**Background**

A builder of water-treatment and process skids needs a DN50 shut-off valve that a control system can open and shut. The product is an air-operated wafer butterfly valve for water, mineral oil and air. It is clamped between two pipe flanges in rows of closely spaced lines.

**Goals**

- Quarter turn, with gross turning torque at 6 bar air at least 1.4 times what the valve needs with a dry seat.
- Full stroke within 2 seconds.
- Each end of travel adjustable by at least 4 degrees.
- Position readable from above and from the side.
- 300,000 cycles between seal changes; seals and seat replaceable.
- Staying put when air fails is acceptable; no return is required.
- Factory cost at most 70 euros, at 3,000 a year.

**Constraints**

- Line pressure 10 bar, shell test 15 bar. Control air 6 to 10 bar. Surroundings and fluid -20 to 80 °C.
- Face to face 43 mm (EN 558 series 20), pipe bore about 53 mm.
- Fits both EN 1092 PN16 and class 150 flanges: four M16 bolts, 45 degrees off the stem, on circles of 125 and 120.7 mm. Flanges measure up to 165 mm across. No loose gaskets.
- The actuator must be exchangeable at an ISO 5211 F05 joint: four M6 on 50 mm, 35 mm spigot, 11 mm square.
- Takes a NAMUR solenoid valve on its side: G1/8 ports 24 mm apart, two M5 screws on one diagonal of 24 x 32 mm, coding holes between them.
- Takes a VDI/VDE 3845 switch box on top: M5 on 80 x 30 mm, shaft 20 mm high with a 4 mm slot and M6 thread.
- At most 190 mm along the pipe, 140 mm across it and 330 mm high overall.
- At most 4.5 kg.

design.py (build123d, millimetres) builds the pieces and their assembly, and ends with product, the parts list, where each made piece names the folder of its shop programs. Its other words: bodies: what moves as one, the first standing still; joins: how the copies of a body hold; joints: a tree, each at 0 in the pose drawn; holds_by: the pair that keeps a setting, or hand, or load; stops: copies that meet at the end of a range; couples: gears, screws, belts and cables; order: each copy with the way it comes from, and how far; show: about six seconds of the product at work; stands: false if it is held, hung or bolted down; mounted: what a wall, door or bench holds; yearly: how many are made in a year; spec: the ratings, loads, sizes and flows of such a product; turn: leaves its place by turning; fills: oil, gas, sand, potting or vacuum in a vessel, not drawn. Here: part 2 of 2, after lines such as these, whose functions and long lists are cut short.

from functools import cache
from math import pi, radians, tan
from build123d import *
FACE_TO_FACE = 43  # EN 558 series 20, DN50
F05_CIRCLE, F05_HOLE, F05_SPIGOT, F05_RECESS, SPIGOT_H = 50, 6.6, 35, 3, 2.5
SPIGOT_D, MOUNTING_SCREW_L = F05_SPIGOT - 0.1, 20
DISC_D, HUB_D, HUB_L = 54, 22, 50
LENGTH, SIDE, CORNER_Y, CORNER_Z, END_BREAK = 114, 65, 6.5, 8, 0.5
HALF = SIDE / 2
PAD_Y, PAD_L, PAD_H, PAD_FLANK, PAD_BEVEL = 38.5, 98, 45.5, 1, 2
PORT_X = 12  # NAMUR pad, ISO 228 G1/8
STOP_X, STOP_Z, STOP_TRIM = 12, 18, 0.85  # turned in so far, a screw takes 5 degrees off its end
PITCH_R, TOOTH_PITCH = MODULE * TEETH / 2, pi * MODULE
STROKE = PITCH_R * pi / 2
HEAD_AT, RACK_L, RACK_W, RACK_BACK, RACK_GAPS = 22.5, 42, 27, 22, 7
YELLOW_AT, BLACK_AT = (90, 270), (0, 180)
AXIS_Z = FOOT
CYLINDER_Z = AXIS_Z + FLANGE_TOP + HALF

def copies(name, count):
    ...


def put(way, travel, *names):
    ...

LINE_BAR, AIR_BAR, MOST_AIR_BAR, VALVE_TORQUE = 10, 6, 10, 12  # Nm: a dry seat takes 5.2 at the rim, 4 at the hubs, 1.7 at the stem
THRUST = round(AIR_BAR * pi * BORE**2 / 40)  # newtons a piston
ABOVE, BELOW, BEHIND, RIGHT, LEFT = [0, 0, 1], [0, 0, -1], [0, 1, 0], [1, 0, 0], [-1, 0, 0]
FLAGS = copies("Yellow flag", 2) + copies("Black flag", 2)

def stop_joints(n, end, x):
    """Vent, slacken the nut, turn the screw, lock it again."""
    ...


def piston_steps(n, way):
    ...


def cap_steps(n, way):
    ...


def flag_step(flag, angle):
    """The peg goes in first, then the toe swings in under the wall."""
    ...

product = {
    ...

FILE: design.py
    "joints": [
        {"name": "turn", "type": "hinge", "on": "frame", "moves": "shaft", "at": [0, 0, CYLINDER_Z], "axis": ABOVE,
         "range": [0, 90], "holds_by": "load"},  # air holds each end; -5 to 95 with the stops backed off
        {"name": "right stroke", "type": "slide", "on": "frame", "moves": "right piston", "at": [HEAD_AT, 0, CYLINDER_Z],
         "axis": RIGHT, "range": [0, STROKE]},
        {"name": "left stroke", "type": "slide", "on": "frame", "moves": "left piston", "at": [-HEAD_AT, 0, CYLINDER_Z],
         "axis": LEFT, "range": [0, STROKE]},
        *stop_joints(1, "shut", -STOP_X), *stop_joints(2, "open", STOP_X),
    ],
    "couples": [{"follows": "right stroke", "drive": "turn", "ratio": STROKE / 90, "between": ["Piston-1", "Pinion-1"]},
                {"follows": "left stroke", "drive": "turn", "ratio": STROKE / 90, "between": ["Piston-2", "Pinion-1"]}],
    "stops": [{"joint": "turn", "at": 0, "between": ["Stop cam-1", "Stop screw-1"]},
              {"joint": "turn", "at": 90, "between": ["Stop cam-1", "Stop screw-2"]}],
    "order": [
        {"put": ["Body-1"]},
        put(ABOVE, 200, "Foot bush-1"),
        put(ABOVE, 110, "Stem bush-1"),
        put(ABOVE, 35, "Top bush-1"),
        put(RIGHT, 50, "Seat-1"),  # folded to pass the bore
        put(RIGHT, 40, "Disc-1"),  # with silicone grease on the seat
        {"group": "stem", "steps": [
            {"put": ["Stem-1"]},
            put(ABOVE, 45, "Stem O-ring-1"),
            put(ABOVE, 35, "Stem O-ring-2"),
            put(LEFT, 25, "Stem clip-1")]},
        put(ABOVE, 200, "@stem"),  # the O-rings keep the top bush's grease between them
        put(ABOVE, 30, "Stem washer-1"),
        put(ABOVE, 30, "Bore circlip-1"),
        {"group": "actuator", "steps": [
            {"put": ["Housing-1"]},
            put(ABOVE, 15, "Upper bearing-1"),
            *[{"put": [copy], "path": [[0, 0, -STOP_Z], [LENGTH, 0, 0]]} for copy in ("Pinion washer-1", "Stop cam-1")],
            *piston_steps(1, RIGHT), *piston_steps(2, LEFT),
            {"group": "pinion", "steps": [
                {"put": ["Pinion-1"]},
                put(BELOW, 15, "Lower bearing-1"),
                put(BELOW, 10, "Lower O-ring-1"),
                put(ABOVE, 35, "Upper O-ring-1")]},
            put(BELOW, 90, "@pinion"),  # flats across the cylinder: its teeth slide into both racks, its square into the cam
            put(ABOVE, 25, "Pinion washer-2"),
            put(ABOVE, 25, "Thrust washer-1"),
            put(ABOVE, 25, "Pinion circlip-1"),
            *cap_steps(1, RIGHT), *cap_steps(2, LEFT),
            *[put(BEHIND, 30, *copies(name, 2)) for name in ("Stop screw", "Stop O-ring", "Stop washer", "Lock nut")]]},
        put(ABOVE, 25, "@actuator"),
        *[{"put": [screw], "path": [[0, 0, -MOUNTING_SCREW_L - 0.3], [at.position.X, at.position.Y, 0]]}
          for screw, at in zip(copies("Mounting screw", 4), PolarLocations(F05_CIRCLE, 4, 45))],
        {"group": "indicator", "steps": [{"put": ["Indicator-1"]}, *map(flag_step, FLAGS, YELLOW_AT + BLACK_AT)]},
        put(ABOVE, 25, "@indicator"),
        put(ABOVE, 25, "Indicator screw-1"),
    ],
    "show": [{"move": {"turn": 90}, "seconds": 2}, {"move": {"turn": 0}, "seconds": 2},
             {"move": {"turn": 90}, "seconds": 1}, {"move": {"turn": 0}, "seconds": 1}],
    "fills": [{"in": "Housing-1", "of": "grease", "litres": 0.004}],  # bore, teeth and seals, for life
    "stands": False,
    "mounted": ["Body-1"],
    "spec": {
        "size": [168, 122, 292], "grams": 3700, "celsius": [-20, 80],
        "mates": [["Body-1", "wafer valve 50", [FACE_TO_FACE / 2, 0, AXIS_Z], LEFT], ["Body-1", "F05 valve top"],
                  ["Housing-1", "F05 actuator", [0, 0, CYLINDER_Z - HALF], BELOW],
                  ["Housing-1", "NAMUR pad", [0, -PAD_Y, CYLINDER_Z], [0, -1, 0]],
                  *[["Housing-1", "G1/8 port", [x, -PAD_Y, CYLINDER_Z], [0, -1, 0]] for x in (PORT_X, -PORT_X)]],
        "work": [{"drive": "right stroke", "by": "fluid", "out": "turn", "travel": 90,
                  "newtons": 1000 * VALVE_TORQUE, "rated": 2 * THRUST}],  # both pistons' thrust on one
        "loads": [{"in": "Body-1", "bar": LINE_BAR}, {"in": "Housing-1", "bar": MOST_AIR_BAR},
                  {"in": "End cap-1", "bar": MOST_AIR_BAR},
                  {"on": "Disc-1", "newtons": round(LINE_BAR * pi * DISC_D**2 / 40), "way": RIGHT},
                  {"joint": "turn", "newton_metres": round(2 * THRUST * MOST_AIR_BAR / AIR_BAR * PITCH_R / 1000)}],
        "flows": [{"of": "water", "bar": LINE_BAR, "in": [-18, 15, AXIS_Z], "out": [18, 15, AXIS_Z],
                   "open": {"turn": 90}, "shut": {"turn": 0}},
                  {"of": "air", "bar": MOST_AIR_BAR, "in": [PORT_X, 3 - PAD_Y, CYLINDER_Z], "out": [18, 0, CYLINDER_Z], "bore": 3},
                  *[{"of": "air", "bar": MOST_AIR_BAR, "in": [-PORT_X, 3 - PAD_Y, CYLINDER_Z], "out": [x, 0, CYLINDER_Z], "bore": 3}
                    for x in (LENGTH / 2, -LENGTH / 2)]],
    },
}
